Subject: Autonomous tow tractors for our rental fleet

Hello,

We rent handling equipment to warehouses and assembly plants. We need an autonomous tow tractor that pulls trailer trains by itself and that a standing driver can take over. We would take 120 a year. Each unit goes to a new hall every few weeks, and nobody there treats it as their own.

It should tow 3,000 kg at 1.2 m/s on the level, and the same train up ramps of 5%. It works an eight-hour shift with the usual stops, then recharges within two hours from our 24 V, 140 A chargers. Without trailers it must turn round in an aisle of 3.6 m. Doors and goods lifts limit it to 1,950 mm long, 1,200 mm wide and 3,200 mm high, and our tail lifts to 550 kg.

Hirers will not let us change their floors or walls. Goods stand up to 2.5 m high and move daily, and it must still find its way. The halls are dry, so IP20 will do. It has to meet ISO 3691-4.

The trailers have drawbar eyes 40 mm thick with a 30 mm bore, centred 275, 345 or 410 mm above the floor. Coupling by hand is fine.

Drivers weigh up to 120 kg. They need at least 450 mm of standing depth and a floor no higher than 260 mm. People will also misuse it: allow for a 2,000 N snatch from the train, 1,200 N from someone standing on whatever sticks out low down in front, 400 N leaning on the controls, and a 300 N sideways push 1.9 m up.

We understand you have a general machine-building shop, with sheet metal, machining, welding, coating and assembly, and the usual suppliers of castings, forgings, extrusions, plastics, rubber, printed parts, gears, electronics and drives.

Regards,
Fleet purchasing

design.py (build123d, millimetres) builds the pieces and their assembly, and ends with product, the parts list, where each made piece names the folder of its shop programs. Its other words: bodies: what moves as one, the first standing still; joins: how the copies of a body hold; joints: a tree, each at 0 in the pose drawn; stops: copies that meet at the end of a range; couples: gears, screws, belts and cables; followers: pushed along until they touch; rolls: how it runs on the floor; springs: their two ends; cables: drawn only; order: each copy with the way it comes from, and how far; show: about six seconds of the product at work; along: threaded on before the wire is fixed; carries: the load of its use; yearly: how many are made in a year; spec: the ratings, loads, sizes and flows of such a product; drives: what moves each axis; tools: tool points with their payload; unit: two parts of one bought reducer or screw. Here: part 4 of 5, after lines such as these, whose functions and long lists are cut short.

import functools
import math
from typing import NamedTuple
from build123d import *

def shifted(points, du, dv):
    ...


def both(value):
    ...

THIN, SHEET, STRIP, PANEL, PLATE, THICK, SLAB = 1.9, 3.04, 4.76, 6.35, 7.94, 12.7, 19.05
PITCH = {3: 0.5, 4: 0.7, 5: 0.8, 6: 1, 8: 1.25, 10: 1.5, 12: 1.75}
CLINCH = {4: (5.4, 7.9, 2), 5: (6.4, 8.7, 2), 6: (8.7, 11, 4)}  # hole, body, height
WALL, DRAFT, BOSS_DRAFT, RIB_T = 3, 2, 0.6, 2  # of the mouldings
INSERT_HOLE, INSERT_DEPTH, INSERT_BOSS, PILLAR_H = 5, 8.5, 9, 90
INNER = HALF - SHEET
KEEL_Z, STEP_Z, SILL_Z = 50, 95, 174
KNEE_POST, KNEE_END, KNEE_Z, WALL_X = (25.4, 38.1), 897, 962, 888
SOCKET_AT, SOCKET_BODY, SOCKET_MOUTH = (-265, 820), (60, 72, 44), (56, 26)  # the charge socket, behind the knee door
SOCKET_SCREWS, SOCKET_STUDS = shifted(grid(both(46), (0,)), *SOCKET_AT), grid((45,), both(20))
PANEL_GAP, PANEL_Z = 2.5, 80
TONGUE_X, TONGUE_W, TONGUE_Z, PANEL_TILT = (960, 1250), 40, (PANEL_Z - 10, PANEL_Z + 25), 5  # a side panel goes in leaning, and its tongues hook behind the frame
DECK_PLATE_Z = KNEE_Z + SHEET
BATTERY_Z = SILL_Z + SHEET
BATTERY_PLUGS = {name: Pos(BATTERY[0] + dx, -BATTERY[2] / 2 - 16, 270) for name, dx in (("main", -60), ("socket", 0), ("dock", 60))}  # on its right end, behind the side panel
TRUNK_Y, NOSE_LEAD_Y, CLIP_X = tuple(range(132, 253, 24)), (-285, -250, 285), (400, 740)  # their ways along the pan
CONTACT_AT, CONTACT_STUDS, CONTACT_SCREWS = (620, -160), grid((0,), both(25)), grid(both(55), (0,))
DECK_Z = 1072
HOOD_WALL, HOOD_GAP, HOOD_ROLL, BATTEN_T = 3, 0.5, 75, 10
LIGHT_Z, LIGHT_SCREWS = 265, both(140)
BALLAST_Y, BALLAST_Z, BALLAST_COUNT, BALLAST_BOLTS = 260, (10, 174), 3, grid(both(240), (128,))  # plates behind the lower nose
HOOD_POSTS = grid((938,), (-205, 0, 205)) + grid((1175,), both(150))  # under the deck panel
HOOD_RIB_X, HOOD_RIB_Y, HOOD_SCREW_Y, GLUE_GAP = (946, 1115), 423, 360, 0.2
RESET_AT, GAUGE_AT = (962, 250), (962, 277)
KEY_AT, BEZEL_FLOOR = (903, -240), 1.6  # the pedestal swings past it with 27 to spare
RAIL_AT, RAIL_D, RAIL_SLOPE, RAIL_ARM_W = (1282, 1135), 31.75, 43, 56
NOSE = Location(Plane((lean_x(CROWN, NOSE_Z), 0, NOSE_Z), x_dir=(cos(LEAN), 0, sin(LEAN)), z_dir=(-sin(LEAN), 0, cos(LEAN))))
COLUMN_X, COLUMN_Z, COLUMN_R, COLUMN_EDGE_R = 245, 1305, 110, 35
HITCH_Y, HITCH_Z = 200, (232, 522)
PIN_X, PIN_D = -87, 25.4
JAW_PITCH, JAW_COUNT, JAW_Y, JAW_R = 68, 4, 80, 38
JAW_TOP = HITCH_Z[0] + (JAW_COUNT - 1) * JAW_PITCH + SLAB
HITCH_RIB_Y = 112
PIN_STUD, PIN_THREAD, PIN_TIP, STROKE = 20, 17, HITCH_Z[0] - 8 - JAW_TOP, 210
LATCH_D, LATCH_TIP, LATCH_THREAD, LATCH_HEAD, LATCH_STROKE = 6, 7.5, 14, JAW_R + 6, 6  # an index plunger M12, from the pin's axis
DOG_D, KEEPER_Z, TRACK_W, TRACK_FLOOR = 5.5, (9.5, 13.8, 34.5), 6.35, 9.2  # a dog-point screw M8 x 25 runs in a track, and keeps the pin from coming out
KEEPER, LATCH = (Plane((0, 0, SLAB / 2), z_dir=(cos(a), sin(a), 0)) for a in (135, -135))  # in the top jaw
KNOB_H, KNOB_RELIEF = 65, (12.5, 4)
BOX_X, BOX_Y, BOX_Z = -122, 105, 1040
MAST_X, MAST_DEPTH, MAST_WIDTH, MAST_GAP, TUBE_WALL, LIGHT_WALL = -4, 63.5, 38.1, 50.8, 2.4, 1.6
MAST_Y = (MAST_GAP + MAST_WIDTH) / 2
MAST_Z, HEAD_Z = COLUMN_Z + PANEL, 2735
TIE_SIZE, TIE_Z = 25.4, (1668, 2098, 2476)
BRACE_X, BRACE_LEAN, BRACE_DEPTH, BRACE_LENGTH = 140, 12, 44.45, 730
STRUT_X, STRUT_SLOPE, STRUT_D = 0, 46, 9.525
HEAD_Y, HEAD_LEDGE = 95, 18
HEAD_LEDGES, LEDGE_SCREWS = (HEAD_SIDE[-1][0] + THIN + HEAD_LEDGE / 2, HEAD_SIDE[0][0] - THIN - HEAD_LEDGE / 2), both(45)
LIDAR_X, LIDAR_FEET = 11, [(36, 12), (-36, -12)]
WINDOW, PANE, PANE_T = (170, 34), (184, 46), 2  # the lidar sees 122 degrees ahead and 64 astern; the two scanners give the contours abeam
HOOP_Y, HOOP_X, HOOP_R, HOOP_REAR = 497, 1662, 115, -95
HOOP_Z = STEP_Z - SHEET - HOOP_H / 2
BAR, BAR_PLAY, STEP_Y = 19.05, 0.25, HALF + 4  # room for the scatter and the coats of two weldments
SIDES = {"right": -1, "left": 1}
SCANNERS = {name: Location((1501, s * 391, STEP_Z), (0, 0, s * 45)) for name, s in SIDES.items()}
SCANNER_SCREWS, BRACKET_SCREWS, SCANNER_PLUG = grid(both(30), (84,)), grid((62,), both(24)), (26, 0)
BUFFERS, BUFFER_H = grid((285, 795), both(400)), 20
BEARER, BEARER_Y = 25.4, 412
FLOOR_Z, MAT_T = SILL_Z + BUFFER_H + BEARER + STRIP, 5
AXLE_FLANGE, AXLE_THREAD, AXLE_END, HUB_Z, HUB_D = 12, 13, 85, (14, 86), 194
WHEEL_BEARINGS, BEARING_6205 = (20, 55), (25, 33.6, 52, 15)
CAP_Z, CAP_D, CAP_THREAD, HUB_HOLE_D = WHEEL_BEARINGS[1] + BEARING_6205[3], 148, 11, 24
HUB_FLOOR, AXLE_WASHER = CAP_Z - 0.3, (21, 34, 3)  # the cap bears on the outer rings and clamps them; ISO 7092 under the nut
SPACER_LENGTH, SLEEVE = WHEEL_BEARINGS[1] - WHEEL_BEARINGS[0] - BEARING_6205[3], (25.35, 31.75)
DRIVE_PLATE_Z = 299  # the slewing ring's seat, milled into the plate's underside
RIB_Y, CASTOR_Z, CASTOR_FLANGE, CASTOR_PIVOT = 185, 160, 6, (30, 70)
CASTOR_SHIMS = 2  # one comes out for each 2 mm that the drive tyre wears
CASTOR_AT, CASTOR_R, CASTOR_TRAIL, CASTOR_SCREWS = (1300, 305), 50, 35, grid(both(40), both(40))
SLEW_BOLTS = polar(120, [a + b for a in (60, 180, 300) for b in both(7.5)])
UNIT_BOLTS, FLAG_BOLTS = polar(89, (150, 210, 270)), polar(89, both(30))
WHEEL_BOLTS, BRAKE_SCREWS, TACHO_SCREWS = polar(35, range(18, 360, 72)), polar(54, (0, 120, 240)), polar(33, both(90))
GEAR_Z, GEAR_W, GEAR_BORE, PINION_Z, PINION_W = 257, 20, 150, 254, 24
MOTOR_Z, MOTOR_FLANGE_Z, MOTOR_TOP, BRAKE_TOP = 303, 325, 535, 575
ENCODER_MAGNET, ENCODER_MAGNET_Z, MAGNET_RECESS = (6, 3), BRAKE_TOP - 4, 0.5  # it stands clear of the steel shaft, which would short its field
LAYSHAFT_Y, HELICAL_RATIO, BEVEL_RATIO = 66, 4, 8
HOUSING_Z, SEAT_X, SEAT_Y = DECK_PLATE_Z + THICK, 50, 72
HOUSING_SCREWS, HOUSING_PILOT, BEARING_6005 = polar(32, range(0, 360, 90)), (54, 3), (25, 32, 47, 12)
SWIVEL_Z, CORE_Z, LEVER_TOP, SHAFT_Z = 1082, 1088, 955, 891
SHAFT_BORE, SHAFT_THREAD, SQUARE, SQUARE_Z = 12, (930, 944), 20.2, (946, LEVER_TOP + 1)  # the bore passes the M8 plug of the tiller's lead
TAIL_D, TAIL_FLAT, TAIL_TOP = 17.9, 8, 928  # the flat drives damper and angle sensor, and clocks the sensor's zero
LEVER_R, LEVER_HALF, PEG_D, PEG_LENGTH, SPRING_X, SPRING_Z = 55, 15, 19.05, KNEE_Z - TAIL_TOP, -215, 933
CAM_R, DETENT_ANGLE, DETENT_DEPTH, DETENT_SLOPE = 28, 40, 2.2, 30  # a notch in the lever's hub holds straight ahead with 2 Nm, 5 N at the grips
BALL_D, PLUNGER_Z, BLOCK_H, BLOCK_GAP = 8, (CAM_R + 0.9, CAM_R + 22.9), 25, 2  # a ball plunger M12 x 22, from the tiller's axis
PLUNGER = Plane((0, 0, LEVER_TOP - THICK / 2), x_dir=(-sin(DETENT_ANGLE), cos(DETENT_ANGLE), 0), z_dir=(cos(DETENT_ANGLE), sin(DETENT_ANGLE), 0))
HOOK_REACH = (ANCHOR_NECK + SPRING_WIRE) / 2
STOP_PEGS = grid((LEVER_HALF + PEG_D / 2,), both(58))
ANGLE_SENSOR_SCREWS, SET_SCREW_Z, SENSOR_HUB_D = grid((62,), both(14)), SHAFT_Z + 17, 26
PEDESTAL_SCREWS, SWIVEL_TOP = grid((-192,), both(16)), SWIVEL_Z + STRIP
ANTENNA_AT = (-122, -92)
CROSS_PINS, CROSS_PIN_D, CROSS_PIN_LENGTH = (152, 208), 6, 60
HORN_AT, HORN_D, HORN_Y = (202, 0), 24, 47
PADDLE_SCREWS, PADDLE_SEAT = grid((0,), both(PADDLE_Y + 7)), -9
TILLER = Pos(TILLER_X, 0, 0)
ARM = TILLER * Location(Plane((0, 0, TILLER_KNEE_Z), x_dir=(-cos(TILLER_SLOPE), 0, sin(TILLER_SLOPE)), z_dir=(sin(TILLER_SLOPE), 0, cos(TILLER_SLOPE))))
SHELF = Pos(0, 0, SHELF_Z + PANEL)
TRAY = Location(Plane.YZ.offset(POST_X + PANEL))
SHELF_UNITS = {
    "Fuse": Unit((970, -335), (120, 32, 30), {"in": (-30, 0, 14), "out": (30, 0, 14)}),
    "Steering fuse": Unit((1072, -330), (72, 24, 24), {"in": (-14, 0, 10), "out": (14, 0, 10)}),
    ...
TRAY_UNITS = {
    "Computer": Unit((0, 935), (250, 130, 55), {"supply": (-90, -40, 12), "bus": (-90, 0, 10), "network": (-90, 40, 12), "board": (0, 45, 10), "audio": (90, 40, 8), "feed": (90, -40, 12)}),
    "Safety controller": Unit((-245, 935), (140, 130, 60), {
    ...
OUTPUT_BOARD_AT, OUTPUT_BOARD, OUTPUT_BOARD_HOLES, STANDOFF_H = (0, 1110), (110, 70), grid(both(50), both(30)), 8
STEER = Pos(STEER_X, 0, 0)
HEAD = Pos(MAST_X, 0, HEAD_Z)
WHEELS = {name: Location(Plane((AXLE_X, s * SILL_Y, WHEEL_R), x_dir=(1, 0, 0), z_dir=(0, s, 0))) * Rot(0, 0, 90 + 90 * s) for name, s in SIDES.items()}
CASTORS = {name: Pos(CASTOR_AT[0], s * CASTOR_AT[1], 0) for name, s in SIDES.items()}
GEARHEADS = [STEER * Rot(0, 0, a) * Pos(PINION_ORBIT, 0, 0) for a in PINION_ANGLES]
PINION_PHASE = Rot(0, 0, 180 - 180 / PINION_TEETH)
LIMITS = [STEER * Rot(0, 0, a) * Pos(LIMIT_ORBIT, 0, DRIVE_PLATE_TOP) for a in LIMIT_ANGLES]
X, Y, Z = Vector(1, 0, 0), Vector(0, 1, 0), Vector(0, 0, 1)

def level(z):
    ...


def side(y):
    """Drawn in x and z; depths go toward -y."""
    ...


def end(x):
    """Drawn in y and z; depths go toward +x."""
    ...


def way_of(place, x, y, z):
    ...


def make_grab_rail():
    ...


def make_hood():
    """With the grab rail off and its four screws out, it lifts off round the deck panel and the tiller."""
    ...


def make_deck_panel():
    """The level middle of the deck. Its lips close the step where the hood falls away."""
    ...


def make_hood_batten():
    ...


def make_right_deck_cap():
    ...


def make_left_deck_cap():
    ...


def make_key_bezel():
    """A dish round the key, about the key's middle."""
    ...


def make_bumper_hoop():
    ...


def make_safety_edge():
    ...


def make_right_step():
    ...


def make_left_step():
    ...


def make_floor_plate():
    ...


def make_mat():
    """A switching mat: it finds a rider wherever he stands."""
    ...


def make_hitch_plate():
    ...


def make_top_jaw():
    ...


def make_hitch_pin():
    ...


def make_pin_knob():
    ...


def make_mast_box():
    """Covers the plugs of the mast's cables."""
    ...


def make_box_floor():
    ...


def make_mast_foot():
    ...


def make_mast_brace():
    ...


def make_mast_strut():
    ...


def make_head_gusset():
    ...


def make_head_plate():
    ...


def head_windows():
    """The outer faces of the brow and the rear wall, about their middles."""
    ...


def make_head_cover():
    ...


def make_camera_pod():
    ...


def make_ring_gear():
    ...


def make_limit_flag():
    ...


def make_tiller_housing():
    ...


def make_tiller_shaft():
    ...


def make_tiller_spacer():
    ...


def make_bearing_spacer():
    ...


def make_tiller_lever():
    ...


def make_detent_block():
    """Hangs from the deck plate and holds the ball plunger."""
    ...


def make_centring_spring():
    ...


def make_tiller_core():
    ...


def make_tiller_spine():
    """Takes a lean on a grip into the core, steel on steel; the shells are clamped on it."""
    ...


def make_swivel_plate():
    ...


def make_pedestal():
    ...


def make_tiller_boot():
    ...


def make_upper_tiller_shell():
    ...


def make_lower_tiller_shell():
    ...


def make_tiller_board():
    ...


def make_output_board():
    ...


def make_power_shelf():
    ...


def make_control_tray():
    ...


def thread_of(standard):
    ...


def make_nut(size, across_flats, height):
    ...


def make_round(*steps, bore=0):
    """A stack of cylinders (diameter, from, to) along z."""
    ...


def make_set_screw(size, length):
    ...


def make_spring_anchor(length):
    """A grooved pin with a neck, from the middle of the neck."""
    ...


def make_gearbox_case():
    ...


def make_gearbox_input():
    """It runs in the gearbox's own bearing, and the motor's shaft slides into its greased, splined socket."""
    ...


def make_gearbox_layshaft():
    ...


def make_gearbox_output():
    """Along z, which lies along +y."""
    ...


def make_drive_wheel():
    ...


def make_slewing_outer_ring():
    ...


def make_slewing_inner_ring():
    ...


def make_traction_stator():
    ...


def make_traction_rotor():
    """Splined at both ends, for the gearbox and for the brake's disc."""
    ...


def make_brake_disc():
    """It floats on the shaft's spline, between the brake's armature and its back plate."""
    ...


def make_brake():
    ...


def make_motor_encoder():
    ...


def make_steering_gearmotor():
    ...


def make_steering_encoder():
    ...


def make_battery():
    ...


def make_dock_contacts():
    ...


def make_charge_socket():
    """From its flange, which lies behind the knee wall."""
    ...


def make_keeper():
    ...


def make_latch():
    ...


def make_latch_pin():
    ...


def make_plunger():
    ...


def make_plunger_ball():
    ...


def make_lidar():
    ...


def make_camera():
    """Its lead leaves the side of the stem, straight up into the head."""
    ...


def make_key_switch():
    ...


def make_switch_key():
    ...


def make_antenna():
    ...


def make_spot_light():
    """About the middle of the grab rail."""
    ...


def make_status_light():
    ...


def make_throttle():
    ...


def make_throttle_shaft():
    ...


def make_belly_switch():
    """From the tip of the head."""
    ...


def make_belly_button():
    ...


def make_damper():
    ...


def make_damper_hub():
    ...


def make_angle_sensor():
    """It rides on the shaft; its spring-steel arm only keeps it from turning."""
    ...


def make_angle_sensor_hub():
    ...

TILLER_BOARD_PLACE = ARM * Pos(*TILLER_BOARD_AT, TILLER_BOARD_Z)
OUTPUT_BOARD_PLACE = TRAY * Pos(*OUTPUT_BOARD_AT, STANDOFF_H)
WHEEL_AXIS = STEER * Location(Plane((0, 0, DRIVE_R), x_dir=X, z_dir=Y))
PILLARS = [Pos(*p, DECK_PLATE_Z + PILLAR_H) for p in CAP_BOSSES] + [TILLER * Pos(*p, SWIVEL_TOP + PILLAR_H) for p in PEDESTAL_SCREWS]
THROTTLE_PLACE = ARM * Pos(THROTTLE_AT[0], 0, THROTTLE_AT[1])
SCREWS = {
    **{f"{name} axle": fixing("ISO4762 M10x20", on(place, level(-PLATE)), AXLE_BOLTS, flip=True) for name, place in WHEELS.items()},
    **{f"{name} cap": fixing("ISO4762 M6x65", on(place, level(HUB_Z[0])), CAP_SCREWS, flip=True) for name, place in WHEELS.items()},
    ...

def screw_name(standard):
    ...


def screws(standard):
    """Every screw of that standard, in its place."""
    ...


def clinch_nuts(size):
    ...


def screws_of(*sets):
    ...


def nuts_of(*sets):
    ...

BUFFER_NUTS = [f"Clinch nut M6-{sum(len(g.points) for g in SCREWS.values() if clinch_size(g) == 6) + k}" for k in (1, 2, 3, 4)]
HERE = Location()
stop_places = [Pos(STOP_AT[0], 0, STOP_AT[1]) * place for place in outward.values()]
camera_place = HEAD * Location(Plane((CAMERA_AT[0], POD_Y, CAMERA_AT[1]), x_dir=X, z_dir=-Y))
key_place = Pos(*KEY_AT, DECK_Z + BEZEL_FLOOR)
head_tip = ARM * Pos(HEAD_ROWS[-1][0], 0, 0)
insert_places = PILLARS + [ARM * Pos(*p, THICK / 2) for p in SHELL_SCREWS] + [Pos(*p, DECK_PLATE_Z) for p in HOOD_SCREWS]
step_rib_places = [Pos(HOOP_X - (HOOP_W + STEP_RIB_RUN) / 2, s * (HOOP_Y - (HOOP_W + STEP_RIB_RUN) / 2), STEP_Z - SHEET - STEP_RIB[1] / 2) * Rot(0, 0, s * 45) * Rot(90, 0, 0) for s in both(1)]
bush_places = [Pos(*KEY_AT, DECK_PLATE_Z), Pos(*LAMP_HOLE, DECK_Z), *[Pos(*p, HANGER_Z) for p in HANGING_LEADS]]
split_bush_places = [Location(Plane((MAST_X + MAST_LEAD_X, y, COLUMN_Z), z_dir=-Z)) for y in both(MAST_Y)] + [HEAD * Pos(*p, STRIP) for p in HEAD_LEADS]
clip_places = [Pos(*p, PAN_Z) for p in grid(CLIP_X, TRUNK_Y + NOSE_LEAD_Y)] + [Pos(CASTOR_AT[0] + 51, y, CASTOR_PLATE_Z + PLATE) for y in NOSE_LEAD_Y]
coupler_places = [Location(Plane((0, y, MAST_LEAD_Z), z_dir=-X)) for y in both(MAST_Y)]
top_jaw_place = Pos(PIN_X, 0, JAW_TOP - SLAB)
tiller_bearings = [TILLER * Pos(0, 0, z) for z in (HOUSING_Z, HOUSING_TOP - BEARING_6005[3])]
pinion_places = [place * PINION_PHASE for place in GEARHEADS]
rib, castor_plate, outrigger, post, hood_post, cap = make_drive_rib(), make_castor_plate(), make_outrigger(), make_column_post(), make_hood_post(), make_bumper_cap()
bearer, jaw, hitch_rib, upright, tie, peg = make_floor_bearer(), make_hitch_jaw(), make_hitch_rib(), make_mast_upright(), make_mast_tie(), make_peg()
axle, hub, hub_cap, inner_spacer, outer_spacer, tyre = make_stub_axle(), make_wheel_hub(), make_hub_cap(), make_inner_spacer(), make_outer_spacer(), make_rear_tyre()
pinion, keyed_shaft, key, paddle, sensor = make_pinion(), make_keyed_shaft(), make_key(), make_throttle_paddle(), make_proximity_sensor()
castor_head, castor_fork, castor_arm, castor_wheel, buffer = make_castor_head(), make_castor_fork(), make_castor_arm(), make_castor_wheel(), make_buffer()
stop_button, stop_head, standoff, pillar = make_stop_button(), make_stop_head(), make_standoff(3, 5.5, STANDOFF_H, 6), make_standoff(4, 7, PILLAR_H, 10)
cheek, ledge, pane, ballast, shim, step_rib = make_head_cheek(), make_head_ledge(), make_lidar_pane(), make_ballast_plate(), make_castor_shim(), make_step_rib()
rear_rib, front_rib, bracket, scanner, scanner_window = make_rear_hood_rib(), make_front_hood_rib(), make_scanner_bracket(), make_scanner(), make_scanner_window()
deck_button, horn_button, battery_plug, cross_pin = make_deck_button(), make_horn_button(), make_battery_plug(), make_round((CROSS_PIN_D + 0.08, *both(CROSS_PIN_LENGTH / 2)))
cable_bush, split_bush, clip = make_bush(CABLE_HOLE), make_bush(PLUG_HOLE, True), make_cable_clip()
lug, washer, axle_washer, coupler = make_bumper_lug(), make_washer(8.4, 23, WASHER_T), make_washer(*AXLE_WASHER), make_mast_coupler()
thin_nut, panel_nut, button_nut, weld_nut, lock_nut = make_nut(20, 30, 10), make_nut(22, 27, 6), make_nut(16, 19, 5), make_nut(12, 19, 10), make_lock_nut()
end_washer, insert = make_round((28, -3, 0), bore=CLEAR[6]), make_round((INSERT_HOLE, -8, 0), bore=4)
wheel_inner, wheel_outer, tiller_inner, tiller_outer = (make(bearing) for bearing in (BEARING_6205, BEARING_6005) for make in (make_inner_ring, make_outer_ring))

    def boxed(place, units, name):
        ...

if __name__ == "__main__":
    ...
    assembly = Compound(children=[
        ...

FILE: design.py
        HERE * make_hood(),  # Hood-1
        NOSE * make_hood_batten(),  # Hood batten-1
        *[Pos(HOOD_RIB_X[0] - BATTEN_T / 2, 0, 0) * Rot(0, 0, turn) * rear_rib for turn in (180, 0)],  # Rear hood rib
        *[Pos(HOOD_RIB_X[1] - BATTEN_T / 2, 0, 0) * Rot(0, 0, turn) * front_rib for turn in (180, 0)],  # Front hood rib
        HERE * make_deck_panel(),  # Deck panel-1
        Pos(*RESET_AT, DECK_Z) * deck_button,  # Reset button-1
        Pos(*GAUGE_AT, DECK_Z) * deck_button,  # Battery gauge-1
        *[Pos(*p, DECK_Z - SHEET) * Rot(180, 0, 0) * button_nut for p in (RESET_AT, GAUGE_AT)],  # Button nut
        *[Pos(*p, DECK_PLATE_Z) * hood_post for p in HOOD_POSTS],  # Hood post
        HERE * make_right_deck_cap(),  # Right deck cap-1
        HERE * make_left_deck_cap(),  # Left deck cap-1
        *[place * Rot(180, 0, 0) * insert for place in insert_places],  # Insert
        *[place * Rot(180, 0, 0) * pillar for place in PILLARS],  # Pillar
        Pos(*KEY_AT, DECK_Z) * make_key_bezel(),  # Key bezel-1
        key_place * make_key_switch(),  # Key switch-1
        key_place * make_switch_key(),  # Switch key-1
        Pos(RAIL_AT[0], 0, RAIL_AT[1]) * make_grab_rail(),  # Grab rail-1
        Pos(RAIL_AT[0], 0, RAIL_AT[1]) * make_spot_light(),  # Spot light-1
        NOSE * Pos(0, 0, LIGHT_Z) * make_status_light(),  # Status light-1
        Pos(0, 0, HOOP_Z) * make_bumper_hoop(),  # Bumper hoop-1
        Pos(0, 0, HOOP_Z) * make_safety_edge(),  # Safety edge-1
        *[Pos(HOOP_REAR, s * HOOP_Y, HOOP_Z) * Rot(90 - 90 * s, 0, 0) * cap for s in both(1)],  # Bumper cap
        Pos(0, 0, STEP_Z - SHEET / 2) * make_right_step(),  # Right step-1
        Pos(0, 0, STEP_Z - SHEET / 2) * Rot(180, 0, 0) * make_left_step(),  # Left step-1
        *[place * step_rib for place in step_rib_places],  # Step rib
        *[place * bracket for place in SCANNERS.values()],  # Scanner bracket
        *[place * scanner for place in SCANNERS.values()],  # Scanner
        *[place * scanner_window for place in SCANNERS.values()],  # Scanner window
        *[Pos(*p, SILL_Z) * buffer for p in BUFFERS],  # Buffer
        *[Pos(x, 0, FLOOR_Z - STRIP - BEARER / 2) * bearer for x, _ in BUFFERS[::2]],  # Floor bearer
        Pos(0, 0, FLOOR_Z) * make_floor_plate(),  # Floor plate-1
        Pos(0, 0, FLOOR_Z) * make_mat(),  # Mat-1
        HERE * make_hitch_plate(),  # Hitch plate-1
        *[Pos(PIN_X, 0, HITCH_Z[0] + k * JAW_PITCH) * jaw for k in range(JAW_COUNT - 1)],  # Hitch jaw
        top_jaw_place * make_top_jaw(),  # Top jaw-1
        *[Pos(-THICK, y, JAW_TOP - 190) * hitch_rib for y in both(HITCH_RIB_Y)],  # Hitch rib
        Pos(PIN_X, 0, JAW_TOP) * Location(Plane((0, 0, 0), x_dir=KEEPER.z_dir)) * make_hitch_pin(),  # Hitch pin-1
        Pos(PIN_X, 0, JAW_TOP) * make_pin_knob(),  # Pin knob-1
        top_jaw_place * Location(KEEPER) * make_keeper(),  # Keeper-1
        top_jaw_place * Location(LATCH) * make_latch(),  # Latch-1
        top_jaw_place * Location(LATCH) * make_latch_pin(),  # Latch pin-1
        *[place * coupler for place in coupler_places],  # Mast coupler
        HERE * make_mast_box(),  # Mast box-1
        Pos(0, 0, BOX_Z) * make_box_floor(),  # Box floor-1
        Pos(0, 0, COLUMN_Z) * make_mast_foot(),  # Mast foot-1
        *[Pos(MAST_X, y, MAST_Z) * upright for y in both(MAST_Y)],  # Mast upright
        *[Pos(MAST_X - (MAST_DEPTH - TIE_SIZE) / 2 + 2, 0, z) * tie for z in TIE_Z],  # Mast tie
        Pos(BRACE_X, 0, MAST_Z) * Rot(0, -BRACE_LEAN, 0) * make_mast_brace(),  # Mast brace-1
        Pos(STRUT_X, 0, MAST_Z) * Rot(0, 90 - STRUT_SLOPE, 0) * make_mast_strut(),  # Mast strut-1
        HEAD * make_head_plate(),  # Head plate-1
        HEAD * Pos(8 - MAST_DEPTH / 2, MAST_Y + MAST_WIDTH / 2, 0) * make_head_gusset(),  # Head gusset-1
        HEAD * make_head_cover(),  # Head cover-1
        *[HEAD * Pos(0, y, 0) * cheek for y in both(HEAD_Y - THIN / 2)],  # Head cheek
        *[HEAD * Pos(x, 0, STRIP) * ledge for x in HEAD_LEDGES],  # Head ledge
        *[HEAD * Location(wall.offset(-THIN - PANE_T)) * pane for wall in head_windows()],  # Lidar pane
        HEAD * make_camera_pod(),  # Camera pod-1
        camera_place * make_camera(),  # Camera-1
        HEAD * Pos(LIDAR_X, 0, STRIP) * make_lidar(),  # Lidar-1
        *[place * stop_button for place in stop_places],  # Stop button
        *[place * stop_head for place in stop_places],  # Stop head
        *[place * Pos(0, 0, -6 - grip) * panel_nut for place, grip in zip((*stop_places, key_place, camera_place, *coupler_places), (THIN, THIN, WALL + BEZEL_FLOOR, WALL, THIN, THIN))],  # Panel nut
        *[place * axle for place in WHEELS.values()],  # Stub axle
        *[place * hub for place in WHEELS.values()],  # Wheel hub
        *[place * tyre for place in WHEELS.values()],  # Rear tyre
        *[place * Pos(0, 0, CAP_Z) * hub_cap for place in WHEELS.values()],  # Hub cap
        *[place * Pos(0, 0, z) * wheel_inner for place in WHEELS.values() for z in WHEEL_BEARINGS],  # Wheel bearing inner
        *[place * Pos(0, 0, z) * wheel_outer for place in WHEELS.values() for z in WHEEL_BEARINGS],  # Wheel bearing outer
        *[place * Pos(0, 0, WHEEL_BEARINGS[1] - SPACER_LENGTH) * inner_spacer for place in WHEELS.values()],  # Inner spacer
        *[place * Pos(0, 0, WHEEL_BEARINGS[1] - SPACER_LENGTH) * outer_spacer for place in WHEELS.values()],  # Outer spacer
        *[place * Pos(0, 0, CAP_Z) * axle_washer for place in WHEELS.values()],  # Axle washer
        *[place * thin_nut for place in (*(w * Pos(0, 0, CAP_Z + AXLE_WASHER[2]) for w in WHEELS.values()), TILLER * Pos(0, 0, LEVER_TOP - THICK - 10))],  # Thin nut
        *[place * Pos(0, 0, CASTOR_Z + k * THIN) * shim for place in CASTORS.values() for k in range(CASTOR_SHIMS)],  # Castor shim
        *[place * castor_head for place in CASTORS.values()],  # Castor head
        *[place * castor_fork for place in CASTORS.values()],  # Castor fork
        *[place * castor_arm for place in CASTORS.values()],  # Castor arm
        *[place * Pos(-CASTOR_TRAIL, 0, CASTOR_R) * Rot(90, 0, 0) * castor_wheel for place in CASTORS.values()],  # Castor wheel
        STEER * make_gearbox_case(),  # Gearbox case-1
        STEER * make_gearbox_input(),  # Gearbox input-1
        STEER * Pos(0, LAYSHAFT_Y, 0) * make_gearbox_layshaft(),  # Gearbox layshaft-1
        WHEEL_AXIS * make_gearbox_output(),  # Gearbox output-1
        WHEEL_AXIS * make_drive_wheel(),  # Drive wheel-1
        STEER * Pos(0, 0, GEAR_Z) * make_ring_gear(),  # Ring gear-1
        STEER * make_slewing_outer_ring(),  # Slewing outer ring-1
        STEER * make_slewing_inner_ring(),  # Slewing inner ring-1
        STEER * make_traction_stator(),  # Traction stator-1
        STEER * make_traction_rotor(),  # Traction rotor-1
        STEER * make_brake(),  # Brake-1
        STEER * make_brake_disc(),  # Brake disc-1
        STEER * Pos(0, 0, ENCODER_MAGNET_Z) * make_round((ENCODER_MAGNET[0], 0, ENCODER_MAGNET[1])),  # Encoder magnet-1
        STEER * make_motor_encoder(),  # Motor encoder-1
        STEER * Pos(0, 0, MOTOR_FLANGE_Z) * make_limit_flag(),  # Limit flag-1
        *[place * sensor for place in LIMITS],  # Limit sensor
        GEARHEADS[0] * make_steering_gearmotor(),  # Steering gearmotor-1
        pinion_places[0] * keyed_shaft,  # Gearmotor shaft-1
        GEARHEADS[1] * make_steering_encoder(),  # Steering encoder-1
        pinion_places[1] * keyed_shaft,  # Encoder shaft-1
        *[place * Pos(0, 0, PINION_Z) * pinion for place in pinion_places],  # Pinion
        *[place * Pos(0, 0, PINION_Z + PINION_W / 2) * key for place in pinion_places],  # Key
        *[place * Pos(0, 0, PINION_Z) * end_washer for place in pinion_places],  # End washer
        TILLER * Pos(0, 0, HOUSING_Z) * make_tiller_housing(),  # Tiller housing-1
        *[place * tiller_inner for place in tiller_bearings],  # Tiller bearing inner
        *[place * tiller_outer for place in tiller_bearings],  # Tiller bearing outer
        TILLER * make_tiller_shaft(),  # Tiller shaft-1
        TILLER * Pos(0, 0, LEVER_TOP) * make_tiller_spacer(),  # Tiller spacer-1
        TILLER * Pos(0, 0, HOUSING_Z + BEARING_6005[3]) * make_bearing_spacer(),  # Bearing spacer-1
        TILLER * Pos(0, 0, LEVER_TOP - THICK) * make_tiller_lever(),  # Tiller lever-1
        *[TILLER * Pos(*p, KNEE_Z) * peg for p in STOP_PEGS],  # Peg
        TILLER * Rot(0, 0, DETENT_ANGLE) * Pos(CAM_R + BLOCK_GAP + BAR / 2, 0, KNEE_Z) * make_detent_block(),  # Detent block-1
        TILLER * Location(PLUNGER) * make_plunger(),  # Plunger-1
        TILLER * Location(PLUNGER) * make_plunger_ball(),  # Plunger ball-1
        TILLER * make_damper(),  # Damper-1
        TILLER * make_damper_hub(),  # Damper hub-1
        TILLER * Pos(SPRING_X, 0, SPRING_Z) * make_spring_anchor(35),  # Long anchor-1
        TILLER * Pos(-LEVER_R, 0, SPRING_Z) * make_spring_anchor(25),  # Short anchor-1
        TILLER * Pos(SPRING_X - HOOK_REACH, 0, SPRING_Z) * Location(Plane.YZ) * make_centring_spring(),  # Centring spring-1
        TILLER * make_angle_sensor(),  # Angle sensor-1
        TILLER * make_angle_sensor_hub(),  # Angle sensor hub-1
        TILLER * Location(side(-SENSOR_HUB_D / 2)) * Pos(0, SET_SCREW_Z) * make_set_screw(3, 5),  # Set screw-1
        TILLER * make_tiller_core(),  # Tiller core-1
        TILLER * Pos(0, 0, SWIVEL_Z) * make_swivel_plate(),  # Swivel plate-1
        TILLER * make_pedestal(),  # Pedestal-1
        TILLER * make_tiller_boot(),  # Tiller boot-1
        TILLER * Pos(*ANTENNA_AT, SWIVEL_TOP) * make_antenna(),  # Antenna-1
        TILLER * Pos(*ANTENNA_AT, SWIVEL_Z - 4) * make_nut(8, 13, 4),  # Antenna nut-1
        ARM * make_upper_tiller_shell(),  # Upper tiller shell-1
        ARM * make_lower_tiller_shell(),  # Lower tiller shell-1
        ARM * make_tiller_spine(),  # Tiller spine-1
        *[ARM * Location(side(0)) * Pos(along, 0) * cross_pin for along in CROSS_PINS],  # Cross pin

        *[ARM * Pos(HORN_AT[0], 0, HORN_AT[1]) * Rot(-s * 90, 0, 0) * horn_button for s in both(1)],  # Horn button
        THROTTLE_PLACE * make_throttle(),  # Throttle-1
        THROTTLE_PLACE * make_throttle_shaft(),  # Throttle shaft-1
        *[THROTTLE_PLACE * Pos(*p) * paddle for p in PADDLE_SCREWS],  # Throttle paddle
        head_tip * make_belly_switch(),  # Belly switch-1
        head_tip * make_belly_button(),  # Belly button-1
        TILLER_BOARD_PLACE * make_tiller_board(),  # Tiller board-1
        Pos(0, 0, BATTERY_Z) * make_battery(),  # Battery-1
        *[Pos(0, 0, BATTERY_Z) * place * battery_plug for place in BATTERY_PLUGS.values()],  # Battery plug
        Pos(*CONTACT_AT, KEEL_Z) * make_dock_contacts(),  # Dock contacts-1
        SHELF * make_power_shelf(),  # Power shelf-1
        boxed(SHELF, SHELF_UNITS, "Fuse"),  # Fuse-1
        boxed(SHELF, SHELF_UNITS, "Steering fuse"),  # Steering fuse-1
        boxed(SHELF, SHELF_UNITS, "Contactor"),  # Contactor-1
        boxed(SHELF, SHELF_UNITS, "Inverter"),  # Inverter-1
        boxed(SHELF, SHELF_UNITS, "Steering drive"),  # Steering drive-1
        boxed(SHELF, SHELF_UNITS, "Converter"),  # Converter-1
        boxed(SHELF, SHELF_UNITS, "Junction box"),  # Junction box-1
        boxed(SHELF, SHELF_UNITS, "Stop relay"),  # Stop relay-1
        Pos(WALL_X + THIN, *SOCKET_AT) * make_charge_socket(),  # Charge socket-1
        TRAY * make_control_tray(),  # Control tray-1
        boxed(TRAY, TRAY_UNITS, "Computer"),  # Computer-1
        boxed(TRAY, TRAY_UNITS, "Safety controller"),  # Safety controller-1
        boxed(TRAY, TRAY_UNITS, "Radio"),  # Radio-1
        boxed(TRAY, TRAY_UNITS, "Speaker"),  # Speaker-1
        boxed(TRAY, TRAY_UNITS, "Slope sensor"),  # Slope sensor-1
        OUTPUT_BOARD_PLACE * make_output_board(),  # Output board-1
        *[OUTPUT_BOARD_PLACE * Pos(*p, -STANDOFF_H) * standoff for p in OUTPUT_BOARD_HOLES],  # Standoff
        *[place * cable_bush for place in bush_places],  # Cable bush
        *[place * split_bush for place in split_bush_places],  # Split bush
        *[place * clip for place in clip_places],  # Cable clip
        *clinch_nuts(4),  # Clinch nut M4
        *clinch_nuts(5),  # Clinch nut M5
        *clinch_nuts(6),  # Clinch nut M6
        *screws("ISO10642 M8x20"),  # Countersunk screw M8x20
        *screws("ISO4017 M8x35"),  # Hexagon bolt M8x35
        *screws("ISO4017 M10x25"),  # Hexagon bolt M10x25
        *screws("ISO4762 M4x10"),  # Cap screw M4x10
        *screws("ISO4762 M4x16"),  # Cap screw M4x16
        *screws("ISO4762 M4x25"),  # Cap screw M4x25
        *screws("ISO4762 M5x10"),  # Cap screw M5x10
        *screws("ISO4762 M5x12"),  # Cap screw M5x12
        *screws("ISO4762 M5x25"),  # Cap screw M5x25
        *screws("ISO4762 M6x16"),  # Cap screw M6x16
        *screws("ISO4762 M6x20"),  # Cap screw M6x20
        *screws("ISO4762 M6x50"),  # Cap screw M6x50
        *screws("ISO4762 M6x65"),  # Cap screw M6x65
        *screws("ISO4762 M8x20"),  # Cap screw M8x20
        *screws("ISO4762 M8x80"),  # Cap screw M8x80
        *screws("ISO4762 M10x20"),  # Cap screw M10x20
        *screws("ISO4762 M10x25"),  # Cap screw M10x25
        *screws("ISO4762 M12x35"),  # Cap screw M12x35
        *screws("ISO7045 M3x6"),  # Pan screw M3x6
        *screws("ISO7380 M5x8"),  # Button screw M5x8
        *screws("ISO7380 M5x12"),  # Button screw M5x12
        *screws("ISO7380 M6x12"),  # Button screw M6x12
        *screws("ISO7380 M6x40"),  # Button screw M6x40
        *screws("TAPPING 2.9x9.5"),  # Tapping screw 2.9x9.5
        *screws("TAPPING 2.9x19"),  # Tapping screw 2.9x19
        *screws("TAPPING 4.2x16"),  # Tapping screw 4.2x16
    ])


# ================================================================ The product
GREY, DARK, BLACK, ZINC, BRIGHT = "#525355 paint", "#3a3b3d paint", "black plastic", "zinc steel", "aluminium"
STEEL, ALUMINIUM, SHEET_ALUMINIUM = "mild steel S235", "aluminium 6061-T6", "aluminium 5052-H32"
MADE = {  # material and finish: pieces
    (STEEL, GREY): [
        "Pan", "Side frame", "Right sill", "Left sill", "Fender", "Wheel plate", "Rear plate", "Tow beam", "Bulkhead", "Battery floor", "Knee post", "Knee wall", "Panel post", "Shelf ledge",
        "Drive plate", "Drive rib", "Castor plate", "Lower nose", "Deck plate", "Deck beam", "Tiller seat", "Lead hanger", "Right rail arm", "Left rail arm", "Outrigger", "Column post", "Mast seat",
        "Column shell", "Column front", "Rear band", "Bumper hoop", "Bumper lug", "Right step", "Left step", "Step rib",
        "Mast box", "Box floor", "Mast foot", "Mast upright", "Mast tie", "Mast brace", "Mast strut", "Head plate", "Head gusset", "Peg", "Detent block"],
    (STEEL, DARK): ["Hitch plate", "Hitch jaw", "Top jaw", "Hitch rib", "Tiller core", "Swivel plate", "Ballast plate"],
    (STEEL, ZINC): ["Limit flag", "Scanner bracket", "Castor shim", "Inner spacer", "Outer spacer", "Tiller spacer", "Bearing spacer"],
    ("structural steel S355", DARK): ["Tiller shaft"],
    ("structural steel S355", ZINC): ["Tiller spine"],
    ("steel C45", "blackened steel"): ["Tiller lever"],
    ("steel C45", ZINC): ["Stub axle"],
    ("alloy steel 42CrMo4", "blackened steel"): ["Ring gear", "Pinion"],
    ("alloy steel 42CrMo4", ZINC): ["Hitch pin"],
    ("spring steel", "blackened steel"): ["Centring spring"],
    (ALUMINIUM, BRIGHT): ["Tiller housing", "Hood post", "Floor bearer", "Power shelf", "Control tray"],
    (ALUMINIUM, DARK): ["Pin knob", "Grab rail"],
    (ALUMINIUM, "black paint"): ["Wheel hub"],
    (ALUMINIUM, "#94979a paint"): ["Hub cap"],
    (SHEET_ALUMINIUM, GREY): ["Side panel", "Knee door", "Column door", "Column cover", "Floor plate", "Deck panel", "Head cover", "Head cheek", "Head ledge", "Panel tongue"],
    ("ABS", "#58595b plastic"): ["Hood", "Hood batten", "Rear hood rib", "Front hood rib", "Hatch", "Right deck cap", "Left deck cap", "Pedestal"],
    ("ABS", "#3c3d3f plastic"): ["Upper tiller shell", "Lower tiller shell"],
    ("rubber EPDM", "#47484a rubber"): ["Tiller boot"],
    ("PA12", GREY): ["Key bezel", "Bumper cap", "Camera pod"],
    ("PA12", "#f5a01e plastic"): ["Throttle paddle"],
    ("PA12", BLACK): ["Grip cup"],
    ("acrylic", "clear"): ["Lidar pane"],
    ("FR4", "green plastic"): ["Tiller board", "Output board"],
}


def female(size, plane, points, depth, pitch=None, male=False):
    return [{"male": male, "d": size, "pitch": pitch or PITCH[size], "from": list(plane.from_local_coords(p)), "to": list(plane.offset(depth).from_local_coords(p))} for p in points]


def male(size, z0, z1, pitch=None):
    return female(size, level(z0), [(0, 0)], z1 - z0, pitch, True)


def bought(name, finish, grams, threads=(), material=None):
    return {"bought": name, "finish": finish, "grams": grams, **({"threads": threads} if threads else {}), **({"material": material} if material else {})}


GEARBOX = "helical-bevel wheel gearbox 32:1, 1200 kg, with taper roller bearings and lip seals"
SLEWING = "four-point slewing ring 260 x 150, sealed"
MOTOR = "induction traction motor 24 V 2 kW 3200 rpm with thermistor"
BRAKE = "spring-applied brake 10 Nm, set to 7 Nm, 24 V 25 W"
GEARMOTOR = "servo motor 24 V 400 W 3000 rpm with encoder and planetary gearbox 40:1"
ENCODER = "safety-rated two-channel multi-turn absolute encoder 24 V on a bearing block"
CASTOR = "sprung swivel castor 100 x 40, polyurethane, 250 kg, 50 N preload, 15 N/mm, 11 travel"
BALL_PLUNGER = "spring ball plunger M12 x 22, 66 to 111 N, with locking patch"
INDEX_PLUNGER = "spring index plunger M12, hardened pin 6, stroke 6, with locking patch"
DAMPER = "hollow-shaft rotary damper 60 x 12, silicone fluid, 1.5 Nm s"
BELLY = "belly switch 24 V with pad and return spring, 4 stroke, two positive-opening break contacts"
SCANNER_UNIT = "safety laser scanner 24 V 4 W, 275 degrees, Ethernet"
STOP = "emergency stop button 60 mm, latching, two break contacts 24 V"
KEY_SWITCH = "key selector switch 22 mm 24 V, off, manual and automatic, with key"
THROTTLE = "two-track Hall throttle sensor 5 V, opposed outputs 0.5 to 4.5 V, with return spring"
ANGLE_SENSOR = "two-channel hollow-shaft angle sensor 24 V with torque arm"
PIECES = {
    **{name: {"folder": name.lower().replace(" ", "_"), "material": material, "finish": finish} for (material, finish), names in MADE.items() for name in names},
    **{screw_name(group.standard): {"bought": group.standard, "finish": ZINC} for group in SCREWS.values()},
    **{f"Clinch nut M{size}": {"bought": f"CLINCH M{size}"} for size in CLINCH},
    **{f"{name} bearing {ring}": {"bought": f"BEARING {size}"} for name, size in (("Wheel", 6205), ("Tiller", 6005)) for ring in ("inner", "outer")},
    "Insert": {"bought": "INSERT M4x8"},
    "Thin nut": {"bought": "ISO4035 M20x1.5"},
    "Set screw": {"bought": "ISO4026 M3x5"},
    "Long anchor": bought("grooved pin with neck DIN 1469 C 8 x 35", "steel", 13, material=STEEL),
    "Short anchor": bought("grooved pin with neck DIN 1469 C 8 x 25", ZINC, 9),
    "Cross pin": bought("grooved pin ISO 8740 6 x 60", ZINC, 13),
    "Cable bush": bought("push-in rubber cable grommet 16 x 10, for sheet to 7", "black rubber", 2, material="rubber EPDM"),
    "Split bush": bought("split rubber cable grommet 20 x 10, for sheet to 7", "black rubber", 3, material="rubber EPDM"),
    "Cable clip": bought("self-adhesive cable clip 10", BLACK, 2),
    "Mast coupler": bought("shielded Ethernet feed-through coupler RJ45, 22 mm", ZINC, 30, male(22, 0, -14, 1)),
    "Washer": bought("thick hardened washer DIN 6340 8.4 x 23 x 4", ZINC, 11),
    "Axle washer": bought("hardened washer ISO 7092 21 x 34 x 3", ZINC, 13),
    "Lock nut": {"bought": "ISO7040 M8"},
    "Antenna nut": {"bought": "ISO4035 M8"},
    "Encoder magnet": {"bought": "MAGNET 6x3"},
    "Weld nut": bought("weld nut DIN 929 M12", "steel", 14, female(12, level(0), [(0, 0)], 10), STEEL),
    "Panel nut": bought("panel nut M22 x 1", ZINC, 10, female(22, level(0), [(0, 0)], 6, 1)),
    "Button nut": bought("panel nut M16 x 1", ZINC, 4, female(16, level(0), [(0, 0)], 5, 1)),
    "Door stud": bought("weld pin ISO 13918 UT 6 x 15", BRIGHT, 1, material=SHEET_ALUMINIUM),
    "Door magnet": {"bought": "MAGNET 20x5"},
    "Standoff": bought("hexagon standoff M3 x 8, male and female", "brass", 2, male(3, 0, -6) + female(3, level(STANDOFF_H), [(0, 0)], -6)),
    "Pillar": bought("hexagon standoff M4 x 90, male and female", ZINC, 28, male(4, 0, -6) + female(4, level(PILLAR_H), [(0, 0)], -10)),
    "Key": bought("parallel key DIN 6885 A 6 x 6 x 22", "steel", 6),
    "End washer": bought("shaft end washer 28 x 6.6 x 3", ZINC, 14),
    "Buffer": bought("rubber buffer 30 x 20, M6 male and female", "black rubber", 35, male(6, 0, -10) + female(6, level(BUFFER_H), [(0, 0)], -12)),
    "Rear tyre": bought("bond-on polyurethane tyre 220 x 72 x 194", "#f58a1f plastic", 1300),
    "Drive wheel": bought("drive wheel 230 x 82, polyurethane on steel, five holes on 70", "#f58a1f plastic", 6500),
    "Gearbox case": bought(GEARBOX, DARK, 13000, female(8, level(GEAR_Z), UNIT_BOLTS + FLAG_BOLTS, -20), "cast iron"),
    "Gearbox input": bought(GEARBOX, "steel", 350),
    "Gearbox layshaft": bought(GEARBOX, "steel", 1000),
    "Gearbox output": bought(GEARBOX, "steel", 2500, female(10, level(-18), WHEEL_BOLTS, 18)),
    "Slewing outer ring": bought(SLEWING, "steel", 2900, female(10, level(DRIVE_PLATE_Z), SLEW_BOLTS, -20)),
    "Slewing inner ring": bought(SLEWING, "steel", 3200),
    "Traction stator": bought(MOTOR, "black paint", 12500, female(6, level(MOTOR_TOP), BRAKE_SCREWS, -14)),
    "Traction rotor": bought(MOTOR, "steel", 5500),
    "Brake": bought(BRAKE, ZINC, 2200, female(4, level(BRAKE_TOP), TACHO_SCREWS, -9)),
    "Brake disc": bought(BRAKE, "steel", 200),
    "Motor encoder": bought("safety-rated two-channel magnetic incremental encoder 5 V, 256 pulses", BLACK, 110),
    "Steering gearmotor": bought(GEARMOTOR, "black paint", 3600),
    "Gearmotor shaft": bought(GEARMOTOR, "steel", 250, female(6, level(PINION_Z + 0.5), [(0, 0)], 16.5)),
    "Steering encoder": bought(ENCODER, BRIGHT, 650),
    "Encoder shaft": bought(ENCODER, "steel", 250, female(6, level(PINION_Z + 0.5), [(0, 0)], 16.5)),
    "Limit sensor": bought("inductive proximity sensor 24 V, 8 mm range", "#e0b020 plastic", 35),
    "Mat": bought("pressure-sensitive safety mat 24 V, 610 x 830 x 5, four-wire, two channels, ISO 13856-1", "#4b4c4d rubber", 3100, material="rubber NBR"),
    "Castor head": bought(CASTOR, ZINC, 650),
    "Castor fork": bought(CASTOR, ZINC, 650),
    "Castor arm": bought(CASTOR, ZINC, 340),
    "Castor wheel": bought(CASTOR, "#f58a1f plastic", 600),
    "Keeper": bought("dog-point set screw ISO 4028 M8 x 25, with locking patch", "blackened steel", 8, male(8, *KEEPER_Z[1:])),
    "Plunger": bought(BALL_PLUNGER, "blackened steel", 11, male(12, *PLUNGER_Z)),
    "Plunger ball": bought(BALL_PLUNGER, "steel", 2),
    "Latch": bought(INDEX_PLUNGER, "blackened steel", 20, male(12, LATCH_THREAD, JAW_R)),
    "Latch pin": bought(INDEX_PLUNGER, "blackened steel", 15),
    "Damper": bought(DAMPER, ZINC, 150),
    "Damper hub": bought(DAMPER, "steel", 25),
    "Battery": bought("LiFePO4 battery 24 V 210 Ah with protection board, thermistors, its own 400 A fuse, two handles and three keyed finger-safe sockets", "#2b3f66 paint", 58000),
    "Battery plug": bought("keyed finger-safe battery plug 280 A, two poles, with pull loop", "red plastic", 220),
    "Dock contacts": bought("charging contact plate 24 V 150 A, two poles", "copper", 700),
    "Fuse": bought("fuse 250 A 32 V in its covered holder", BLACK, 200),
    "Steering fuse": bought("fuse 50 A 32 V in its covered holder", BLACK, 50),
    "Contactor": bought("main contactor 24 V 400 A with mirror contact and terminal boots", BLACK, 900),
    "Stop relay": bought("two-channel safety relay 24 V 6 A with off-delay and force-guided contacts", "#e0b020 plastic", 300),
    "Inverter": bought("traction inverter 24 V 300 A with safe torque off, CAN and terminal boots", BLACK, 1700),
    "Steering drive": bought("steering servo drive 24 V 60 A with safe torque off and CAN", BLACK, 600),
    "Converter": bought("isolated DC converter 24 V to 24 V 200 W", BRIGHT, 550),
    "Junction box": bought("junction box 24 V with branch fuses and keyed plugs", "grey plastic", 600),
    "Charge socket": bought("finger-safe charging socket 24 V 175 A, flange mounted", "red plastic", 350, female(5, end(0), shifted(SOCKET_SCREWS, -SOCKET_AT[0], -SOCKET_AT[1]), 8)),
    "Computer": bought("navigation computer 24 V 40 W with inertial sensor and CAN", BRIGHT, 1600),
    "Safety controller": bought("two-channel safety controller 24 V 6 W with speed monitor", "#e0b020 plastic", 500),
    "Slope sensor": bought("safety-rated two-channel slope sensor 24 V 1 W, steadied by a gyro, for an upright wall", BLACK, 150),
    "Radio": bought("Ethernet switch with Wi-Fi client 24 V 8 W, power over Ethernet", "grey plastic", 400),
    "Speaker": bought("speaker 8 ohm 10 W in its box", BLACK, 300),
    "Scanner": bought(SCANNER_UNIT, "#c2a850 paint", 550, female(5, end(SHEET), SCANNER_SCREWS, 10)),
    "Scanner window": bought(SCANNER_UNIT, BLACK, 120),
    "Lidar": bought("navigation lidar 24 V 5 W, 40 m, Ethernet", BLACK, 300),
    "Camera": bought("wide-angle Ethernet camera 3 W, M22 mount", BRIGHT, 160, male(22, 0, -20, 1)),
    "Stop button": bought(STOP, "#f7a81e plastic", 70, male(22, 0, -14, 1)),
    "Stop head": bought(STOP, "#f4531c plastic", 25),
    "Key switch": bought(KEY_SWITCH, "#f7a81e plastic", 70, male(22, 0, -16, 1)),
    "Switch key": bought(KEY_SWITCH, ZINC, 15),
    "Reset button": bought("flush push button 16 mm 24 V, start and reset", BLACK, 15, male(16, 0, -14, 1)),
    "Battery gauge": bought("LED battery gauge 16 mm 24 V", BLACK, 15, male(16, 0, -14, 1)),
    "Horn button": bought("sealed push button 24 mm 5 V", BLACK, 12),
    "Antenna": bought("stud antenna 433 MHz, M8", "#3c3d3f plastic", 90, male(8, 0, -10)),
    "Spot light": bought("blue warning spot light 24 V 8 W with rail saddle", DARK, 350),
    "Status light": bought("LED status bar 24 V 5 W", "#dfe6ea plastic", 120),
    "Safety edge": bought("pressure-sensitive safety edge 47 x 14, cut to length, 8k2 end resistor", "#47484a rubber", 1990, material="rubber EPDM"),
    "Throttle": bought(THROTTLE, BLACK, 50),
    "Throttle shaft": bought(THROTTLE, "stainless steel", 45),
    "Belly switch": bought(BELLY, BLACK, 30),
    "Belly button": bought(BELLY, "#e8641c plastic", 20),
    "Angle sensor": bought(ANGLE_SENSOR, BLACK, 130),
    "Angle sensor hub": bought(ANGLE_SENSOR, BRIGHT, 15, female(3, side(-TAIL_FLAT), [(0, SET_SCREW_Z)], SENSOR_HUB_D / 2 - TAIL_FLAT)),
}
for name, threads in {
    "Stub axle": male(20, AXLE_END - AXLE_THREAD, AXLE_END, 1.5), "Tiller shaft": male(20, *SHAFT_THREAD, 1.5), "Hitch pin": male(12, KNOB_RELIEF[1], PIN_STUD),
    "Pin knob": female(12, level(KNOB_RELIEF[1]), [(0, 0)], PIN_STUD),
}.items():
    PIECES[name]["threads"] = threads


def numbers(name, *which):
    return [f"{name}-{k}" for k in which]


def ones(*names):
    return [f"{name}-1" for name in names]


def put(what, way=None, travel=0, then=()):
    """A step: copies come from a way, or along several moves."""
    step = {"put": [what] if isinstance(what, str) else list(what)}
    if then:
        return {**step, "path": [list(way * travel), *(list(move) for move in then)]}
    return {**step, "from": list(way), "travel": travel} if way else step


def screw_in(*sets, travel=0, then=()):
    return [put(screws_of(name), SCREWS[name].way, travel or thread_of(SCREWS[name].standard)[1] + 3, then) for name in sets]


def group(name, steps, way=None, travel=0, then=()):
    """Built aside, then put in."""
    return [{"group": name, "steps": steps}, put("@" + name, way, travel, then)]


def clinch(host):
    steps = [put(nuts_of(name), -s.way, 10) for name, s in SCREWS.items() if s.host == host]
    return steps + [put(BUFFER_NUTS[k::2], -Z, 10) for k, sill_copy in enumerate(ones("Right sill", "Left sill")) if sill_copy == host]


def with_nuts(host, way=None, travel=0, then=()):
    return group(host.lower().replace("-", " "), [put(host), *clinch(host)], way, travel, then)


def rear_wheel(k, name, out):
    first, second = ([f"Wheel bearing {ring}-{n}" for ring in ("inner", "outer")] for n in (2 * k - 1, 2 * k))
    steps = [put(f"Wheel hub-{k}"), put(f"Rear tyre-{k}", out, 90), put(first, out, 80), put(f"Outer spacer-{k}", out, 70), put(f"Stub axle-{k}", -out, 90), put(f"Inner spacer-{k}", out, 70),
             put(second, out, 50), put(f"Axle washer-{k}", out, 30), put(f"Thin nut-{k}", out, 30), put(f"Hub cap-{k}", out, 30), *screw_in(f"{name} cap")]
    return [*group(f"{name} wheel", steps, -Z, 200), *screw_in(f"{name} axle")]


def pinion_on(k):
    radial = way_of(GEARHEADS[k - 1] * PINION_PHASE, 1, 0, 0)
    return put(f"Key-{k}", radial, 20), [put(f"Pinion-{k}", -Z, 260), put(f"End washer-{k}", -Z, 260), *screw_in(f"pinion {k}")]


def pillars(*which):
    return [put(numbers("Insert", *which), -Z, 110), put(numbers("Pillar", *which), -Z, 120)]


def castor(k, name):
    parts = [f"Castor {p}-{k}" for p in ("head", "fork", "arm", "wheel")]
    return [*[put(f"Castor shim-{CASTOR_SHIMS * k - n}", -Z, 180) for n in range(CASTOR_SHIMS)], put(parts, -Z, 180), *screw_in(f"{name} castor")]


def hooked_panel(k, name):
    out = Y * SIDES[name]
    built, fitted = group(f"{name} panel", [put(f"Side panel-{k}"), put(numbers("Panel tongue", 2 * k - 1, 2 * k), -out, 20)], Z, PANEL_Z - TONGUE_Z[0] + 4, [out * 80])
    return [built, {**fitted, "turn": {"at": list(out * INNER + Z * PANEL_Z), "axis": list(Z.cross(out)), "angle": PANEL_TILT}}]


def corner_scanner(k, name):
    bracket = f"Scanner bracket-{k}"
    steps = [put(bracket), *clinch(bracket), put([f"Scanner-{k}", f"Scanner window-{k}"], Z, 150), *screw_in(f"{name} scanner")]
    return [*group(f"{name} scanner", steps, Z, 40, [Y * SIDES[name] * 250]), *screw_in(f"{name} bracket")]


JAWS = numbers("Hitch jaw", 1, 2, 3) + ["Top jaw-1"]
UP_THE_NOSE, ALONG_ARM, OVER_ARM = way_of(NOSE, 0, 0, 1), way_of(ARM, 1, 0, 0), way_of(ARM, 0, 0, 1)
BEHIND_THE_NOSE, BY_THE_SIDE = way_of(NOSE, -1, 0, 0), [-X * 90, -Y * 700]
PAN_CLIPS = len(CLIP_X) * len(TRUNK_Y + NOSE_LEAD_Y)
ORDER = [
    # The chassis is welded in its jig, then coated.
    put("Pan-1"), *clinch("Pan-1"),
    put("Side frame-1", -Y, 50), put("Side frame-2", Y, 50),
    *with_nuts("Bulkhead-1", Z, 1000),
    put(numbers("Fender", 1, 2), Z, 250), put("Wheel plate-1", Y, 50, [Z * 300]), put("Wheel plate-2", -Y, 50, [Z * 300]),
    *with_nuts("Right sill-1", Z, 30, [Y * 200, -X * 1200]), *with_nuts("Left sill-1", Z, 30, [-Y * 200, -X * 1200]),
    *group("rear plate", [put("Rear plate-1"), put(numbers("Weld nut", 1, 2, 3, 4), X, 20)], -X, 200), put("Tow beam-1", X, 130, [Z * 300]),
    *with_nuts("Battery floor-1", Z, 100, [-X * 400, Z * 800]),
    put("Drive plate-1", X, 450), put(numbers("Drive rib", 1, 2), -Z, 300), put(numbers("Castor plate", 1, 2), -Z, 120),
    *with_nuts("Lower nose-1", X, 200),
    put(numbers("Knee post", 1, 2), Z, 100), put("Knee wall-1", -X, 100, [Z * 900]),
    *with_nuts("Panel post-1", X, 60, [Y * 100, Z * 900]), *with_nuts("Panel post-2", X, 60, [-Y * 100, Z * 900]), *with_nuts("Shelf ledge-1", Z, 400),
    *group("deck plate", [put("Deck plate-1"), *clinch("Deck plate-1"), put(numbers("Peg", 1, 2) + ["Detent block-1"], -Z, 40), put("Long anchor-1", -Z, 20)], Z, 120),
    put("Deck beam-1", Z, 100), put(ones("Tiller seat", "Lead hanger"), Z, 200), put(ones("Right rail arm", "Left rail arm"), Z, 100),
    put(numbers("Outrigger", 1, 2, 3), -Y, 120), put(numbers("Outrigger", 4, 5, 6), Y, 120),
    *with_nuts("Column post-1", Z, 400), *with_nuts("Column post-2", Z, 400), put("Mast seat-1", Z, 30),
    *with_nuts("Column shell-1", -X, 400), *with_nuts("Column front-1", X, 260, [Z * 1200]),
    put(numbers("Cable clip", *range(1, PAN_CLIPS + 1)), Z, 200, [-Y * 900]), put(numbers("Cable clip", *range(PAN_CLIPS + 1, PAN_CLIPS + 4)), Z, 340, [X * 350]),
    put("Cable bush-1", Z, 300), put(numbers("Cable bush", *range(3, 9)), Z, 30, [-Y * 120]),
    # Wheels and drive unit
    *rear_wheel(1, "right", -Y), *rear_wheel(2, "left", Y),
    *castor(1, "right"), *castor(2, "left"),
    *group("drive unit", [
        put(ones("Gearbox case", "Gearbox input", "Gearbox layshaft", "Gearbox output")), put("Ring gear-1", Z, 60), put(ones("Slewing outer ring", "Slewing inner ring"), Z, 40),
        put(ones("Traction stator", "Traction rotor"), Z, 40), *screw_in("drive unit"), put("Encoder magnet-1", Z, 10), put(ones("Brake", "Brake disc"), Z, 50), *screw_in("brake"),
        put("Motor encoder-1", Z, 20), *screw_in("motor encoder"), put("Drive wheel-1", -Y, 160), *screw_in("drive wheel")], -Z, 620),
    *screw_in("slewing ring", travel=340),
    put(numbers("Limit sensor", 1, 2), Z, 200, [X * 300]), *screw_in("limits"), put("Limit flag-1", X, 30, [Z * 200, X * 200]), *screw_in("flag"),
    *group("steering motor", [put(ones("Steering gearmotor", "Gearmotor shaft")), pinion_on(1)[0]], Z, 380, [X * 400]),
    *group("steering encoder", [put(ones("Steering encoder", "Encoder shaft")), pinion_on(2)[0]], Z, 380, [X * 400]),
    *screw_in("gearheads", travel=340), *pinion_on(1)[1], *pinion_on(2)[1],
    *[put(f"Ballast plate-{k + 1}", -UP_THE_NOSE, 240) for k in range(BALLAST_COUNT)], *screw_in("ballast"), put(numbers("Lock nut", 1, 2), BEHIND_THE_NOSE, 24, [-Z * 250]),
    # Hitch and column
    *group("hitch", [put("Hitch plate-1"), *[put(jaw_copy, -X, 50) for jaw_copy in JAWS], put(numbers("Hitch rib", 1, 2), -X, 130)], -X, 150), *screw_in("hitch"),
    *group("pin", [put("Pin knob-1"), put("Hitch pin-1", -Z, 30)], Z, 300), put("Keeper-1", KEEPER.z_dir, 40), put(ones("Latch", "Latch pin"), LATCH.z_dir, 40),
    put(numbers("Mast coupler", 1, 2), -X, 40), put(numbers("Panel nut", 5, 6), X, 45, [-Z * 100, X * 250]),
    *group("box", [put("Box floor-1"), put("Mast box-1", Z, 20)], -X, 50), *screw_in("mast box"),
    put(numbers("Stop button", 1) + numbers("Stop head", 1), -Y, 170), put(numbers("Stop button", 2) + numbers("Stop head", 2), Y, 170), put("Panel nut-1", Y, 70, [-Z * 60, Y * 60, X * 150]), put("Panel nut-2", -Y, 70, [-Z * 60, -Y * 60, X * 150]),
    *group("tray", [put("Control tray-1"), put(ones(*TRAY_UNITS), X, 30), *screw_in("tray units"), put(numbers("Standoff", 1, 2, 3, 4), X, 80), put("Output board-1", X, 80), *screw_in("output board")], -Z, 12, [X * 250, Z * 600]),
    *screw_in("left tray", "right tray"),
    put(ones("Column door", "Column cover"), X, 50, [Z * 600]), *screw_in("column doors"), put("Hatch-1", Z, 20), *screw_in("hatch"),
    # Deck and tiller, while the nose is open and the bay under the deck is empty
    *group("tiller bearing", [put("Tiller housing-1"), put(ones("Tiller bearing inner", "Tiller bearing outer"), -Z, 20), put("Bearing spacer-1", Z, 100), put(["Tiller bearing inner-2", "Tiller bearing outer-2"], Z, 20)], Z, 400),
    put(numbers("Hood post", 1, 2, 3, 4, 5), Z, 400), *screw_in("tiller housing", travel=120, then=BY_THE_SIDE), *screw_in("hood posts", travel=230, then=[X * 20, -Y * 900]),
    *group("deck panel", [put("Deck panel-1"), put("Cable bush-2", Z, 20), put(ones("Reset button", "Battery gauge"), Z, 40), put(numbers("Button nut", 1, 2), -Z, 50)], Z, 400), *screw_in("deck panel"),
    put("Rear band-1", -X, 60, [Z * 400]), *screw_in("rear band"),
    *group("right cap", [put("Right deck cap-1"), *pillars(1, 2), put("Key bezel-1", Z, 10), put(ones("Key switch", "Switch key"), Z, 60), put("Panel nut-3", -Z, 110)], Z, 400),
    *group("left cap", [put("Left deck cap-1"), *pillars(3, 4)], Z, 400),
    *screw_in("deck caps", travel=130, then=[X * 110, -Y * 900]),
    *group("tiller", [
        put("Tiller shaft-1"), put("Swivel plate-1", Z, 40), put("Tiller core-1", Z, 40), put("Tiller boot-1", Z, 12, [ALONG_ARM * 104, Z * 220]),
        put("Tiller spine-1", ALONG_ARM, 100), put(numbers("Cross pin", 1, 2), Y, 150),
        *group("lower shell", [
            put("Lower tiller shell-1"), put("Tiller board-1", OVER_ARM, 40), *screw_in("tiller board"), put(ones("Throttle", "Throttle shaft"), OVER_ARM, 40),
            put(ones("Belly switch", "Belly button"), OVER_ARM, 40), put(numbers("Horn button", 1, 2), OVER_ARM, 40)], -OVER_ARM, 30, [ALONG_ARM * 150]),
        *group("upper shell", [put("Upper tiller shell-1"), put(numbers("Insert", *range(7, 13)), -OVER_ARM, 20)], OVER_ARM, 60), *screw_in("tiller shells", travel=65),
        put("Throttle paddle-1", Y, 16, [Z * 120]), put("Throttle paddle-2", -Y, 16, [Z * 120]), *screw_in("paddles", travel=30),
        *group("pedestal", [put("Pedestal-1"), *pillars(5, 6)], -X, 200), *screw_in("pedestal"), put("Antenna-1", Z, 320), put("Antenna nut-1", -Z, 20)], Z, 450),
    put("Tiller spacer-1", -Z, 120, BY_THE_SIDE), *group("lever", [put("Tiller lever-1"), put("Short anchor-1", -Z, 20)], -Z, 120, BY_THE_SIDE), put("Thin nut-3", -Z, 120, BY_THE_SIDE),
    put(ones("Plunger", "Plunger ball"), PLUNGER.z_dir, 30, [-Z * 120, *BY_THE_SIDE]), put(ones("Damper", "Damper hub"), -Z, 120, BY_THE_SIDE), *screw_in("damper", travel=120, then=BY_THE_SIDE),
    *group("angle sensor", [put(ones("Angle sensor", "Angle sensor hub")), put("Set screw-1", -Y, 30)], -Z, 120, BY_THE_SIDE),
    *screw_in("angle sensor", travel=120, then=[-X * 150, -Y * 700]), put("Centring spring-1", -Z, 100, [X * 40, -Y * 700]),
    # Shelf and hood
    put("Grip cup-1", -X, 100, [-Y * 700]), put("Charge socket-1", X, 80, [-Y * 400]), *screw_in("charge socket", travel=100, then=[-Y * 400]),
    *group("shelf", [put("Power shelf-1"), put(ones(*SHELF_UNITS), Z, 30), *screw_in("shelf units")], Z, 20, [X * 750]), *screw_in("shelf rear", "shelf front", travel=130),
    *group("hood", [put("Hood-1"), put("Hood batten-1", -X, 700), *[step for k in (1, 2) for step in group(f"rib {k}", [put(f"Rear hood rib-{k}"), put(f"Insert-{12 + k}", -Z, 20)], -Z, 150)],
                    put(numbers("Front hood rib", 1, 2), -Z, 150, [-X * 300])], UP_THE_NOSE, 100, [Z * 900]),
    *screw_in("hood front"), *screw_in("hood rear", travel=100, then=[X * 60, -Y * 900]),
    put("Grab rail-1", X, 320), *screw_in("right rail", "left rail"), put("Spot light-1", Z, 260), *screw_in("spot light"), put("Status light-1", X, 40), *screw_in("status light"),
    # Battery, platform, panels and bumper
    put("Battery-1", -Y, 800), *[put(screw, Z, 20) for screw in screws_of("battery")], put(numbers("Battery plug", 1, 2, 3), Z, 35, [-Y * 200]),
    put("Dock contacts-1", -Z, 60), *screw_in("dock contacts"),
    put(numbers("Buffer", 1, 2, 3, 4), Z, 100), put(numbers("Floor bearer", 1, 2), Z, 100, [-Y * 900]),
    put("Floor plate-1", Z, 100, [-Y * 900]), *screw_in("floor"), put("Mat-1", Z, 100, [-Y * 900]),
    *group("knee door", [put("Knee door-1"), put(numbers("Door stud", 1, 2), X, 15), put(numbers("Door magnet", 1, 2, 3, 4), X, 15)], -X, 70, [-Y * 850]),
    *hooked_panel(1, "right"), *hooked_panel(2, "left"), *screw_in("right panel", "left panel"),
    *group("bumper", [put("Bumper hoop-1"), put(ones("Right step", "Left step"), Z, 30), put(numbers("Bumper lug", *range(1, 7)) + numbers("Step rib", 1, 2), -Z, 60), put(numbers("Bumper cap", 1, 2), -X, 50)], X, 1750),
    put(numbers("Washer", *range(1, 7)), -Z, 20), *screw_in("bumper"),
    {"put": ["Safety edge-1"], "in_place": "wound"},  # it comes off a roll and is stuck on round the hoop
    *corner_scanner(1, "right"), *corner_scanner(2, "left"),
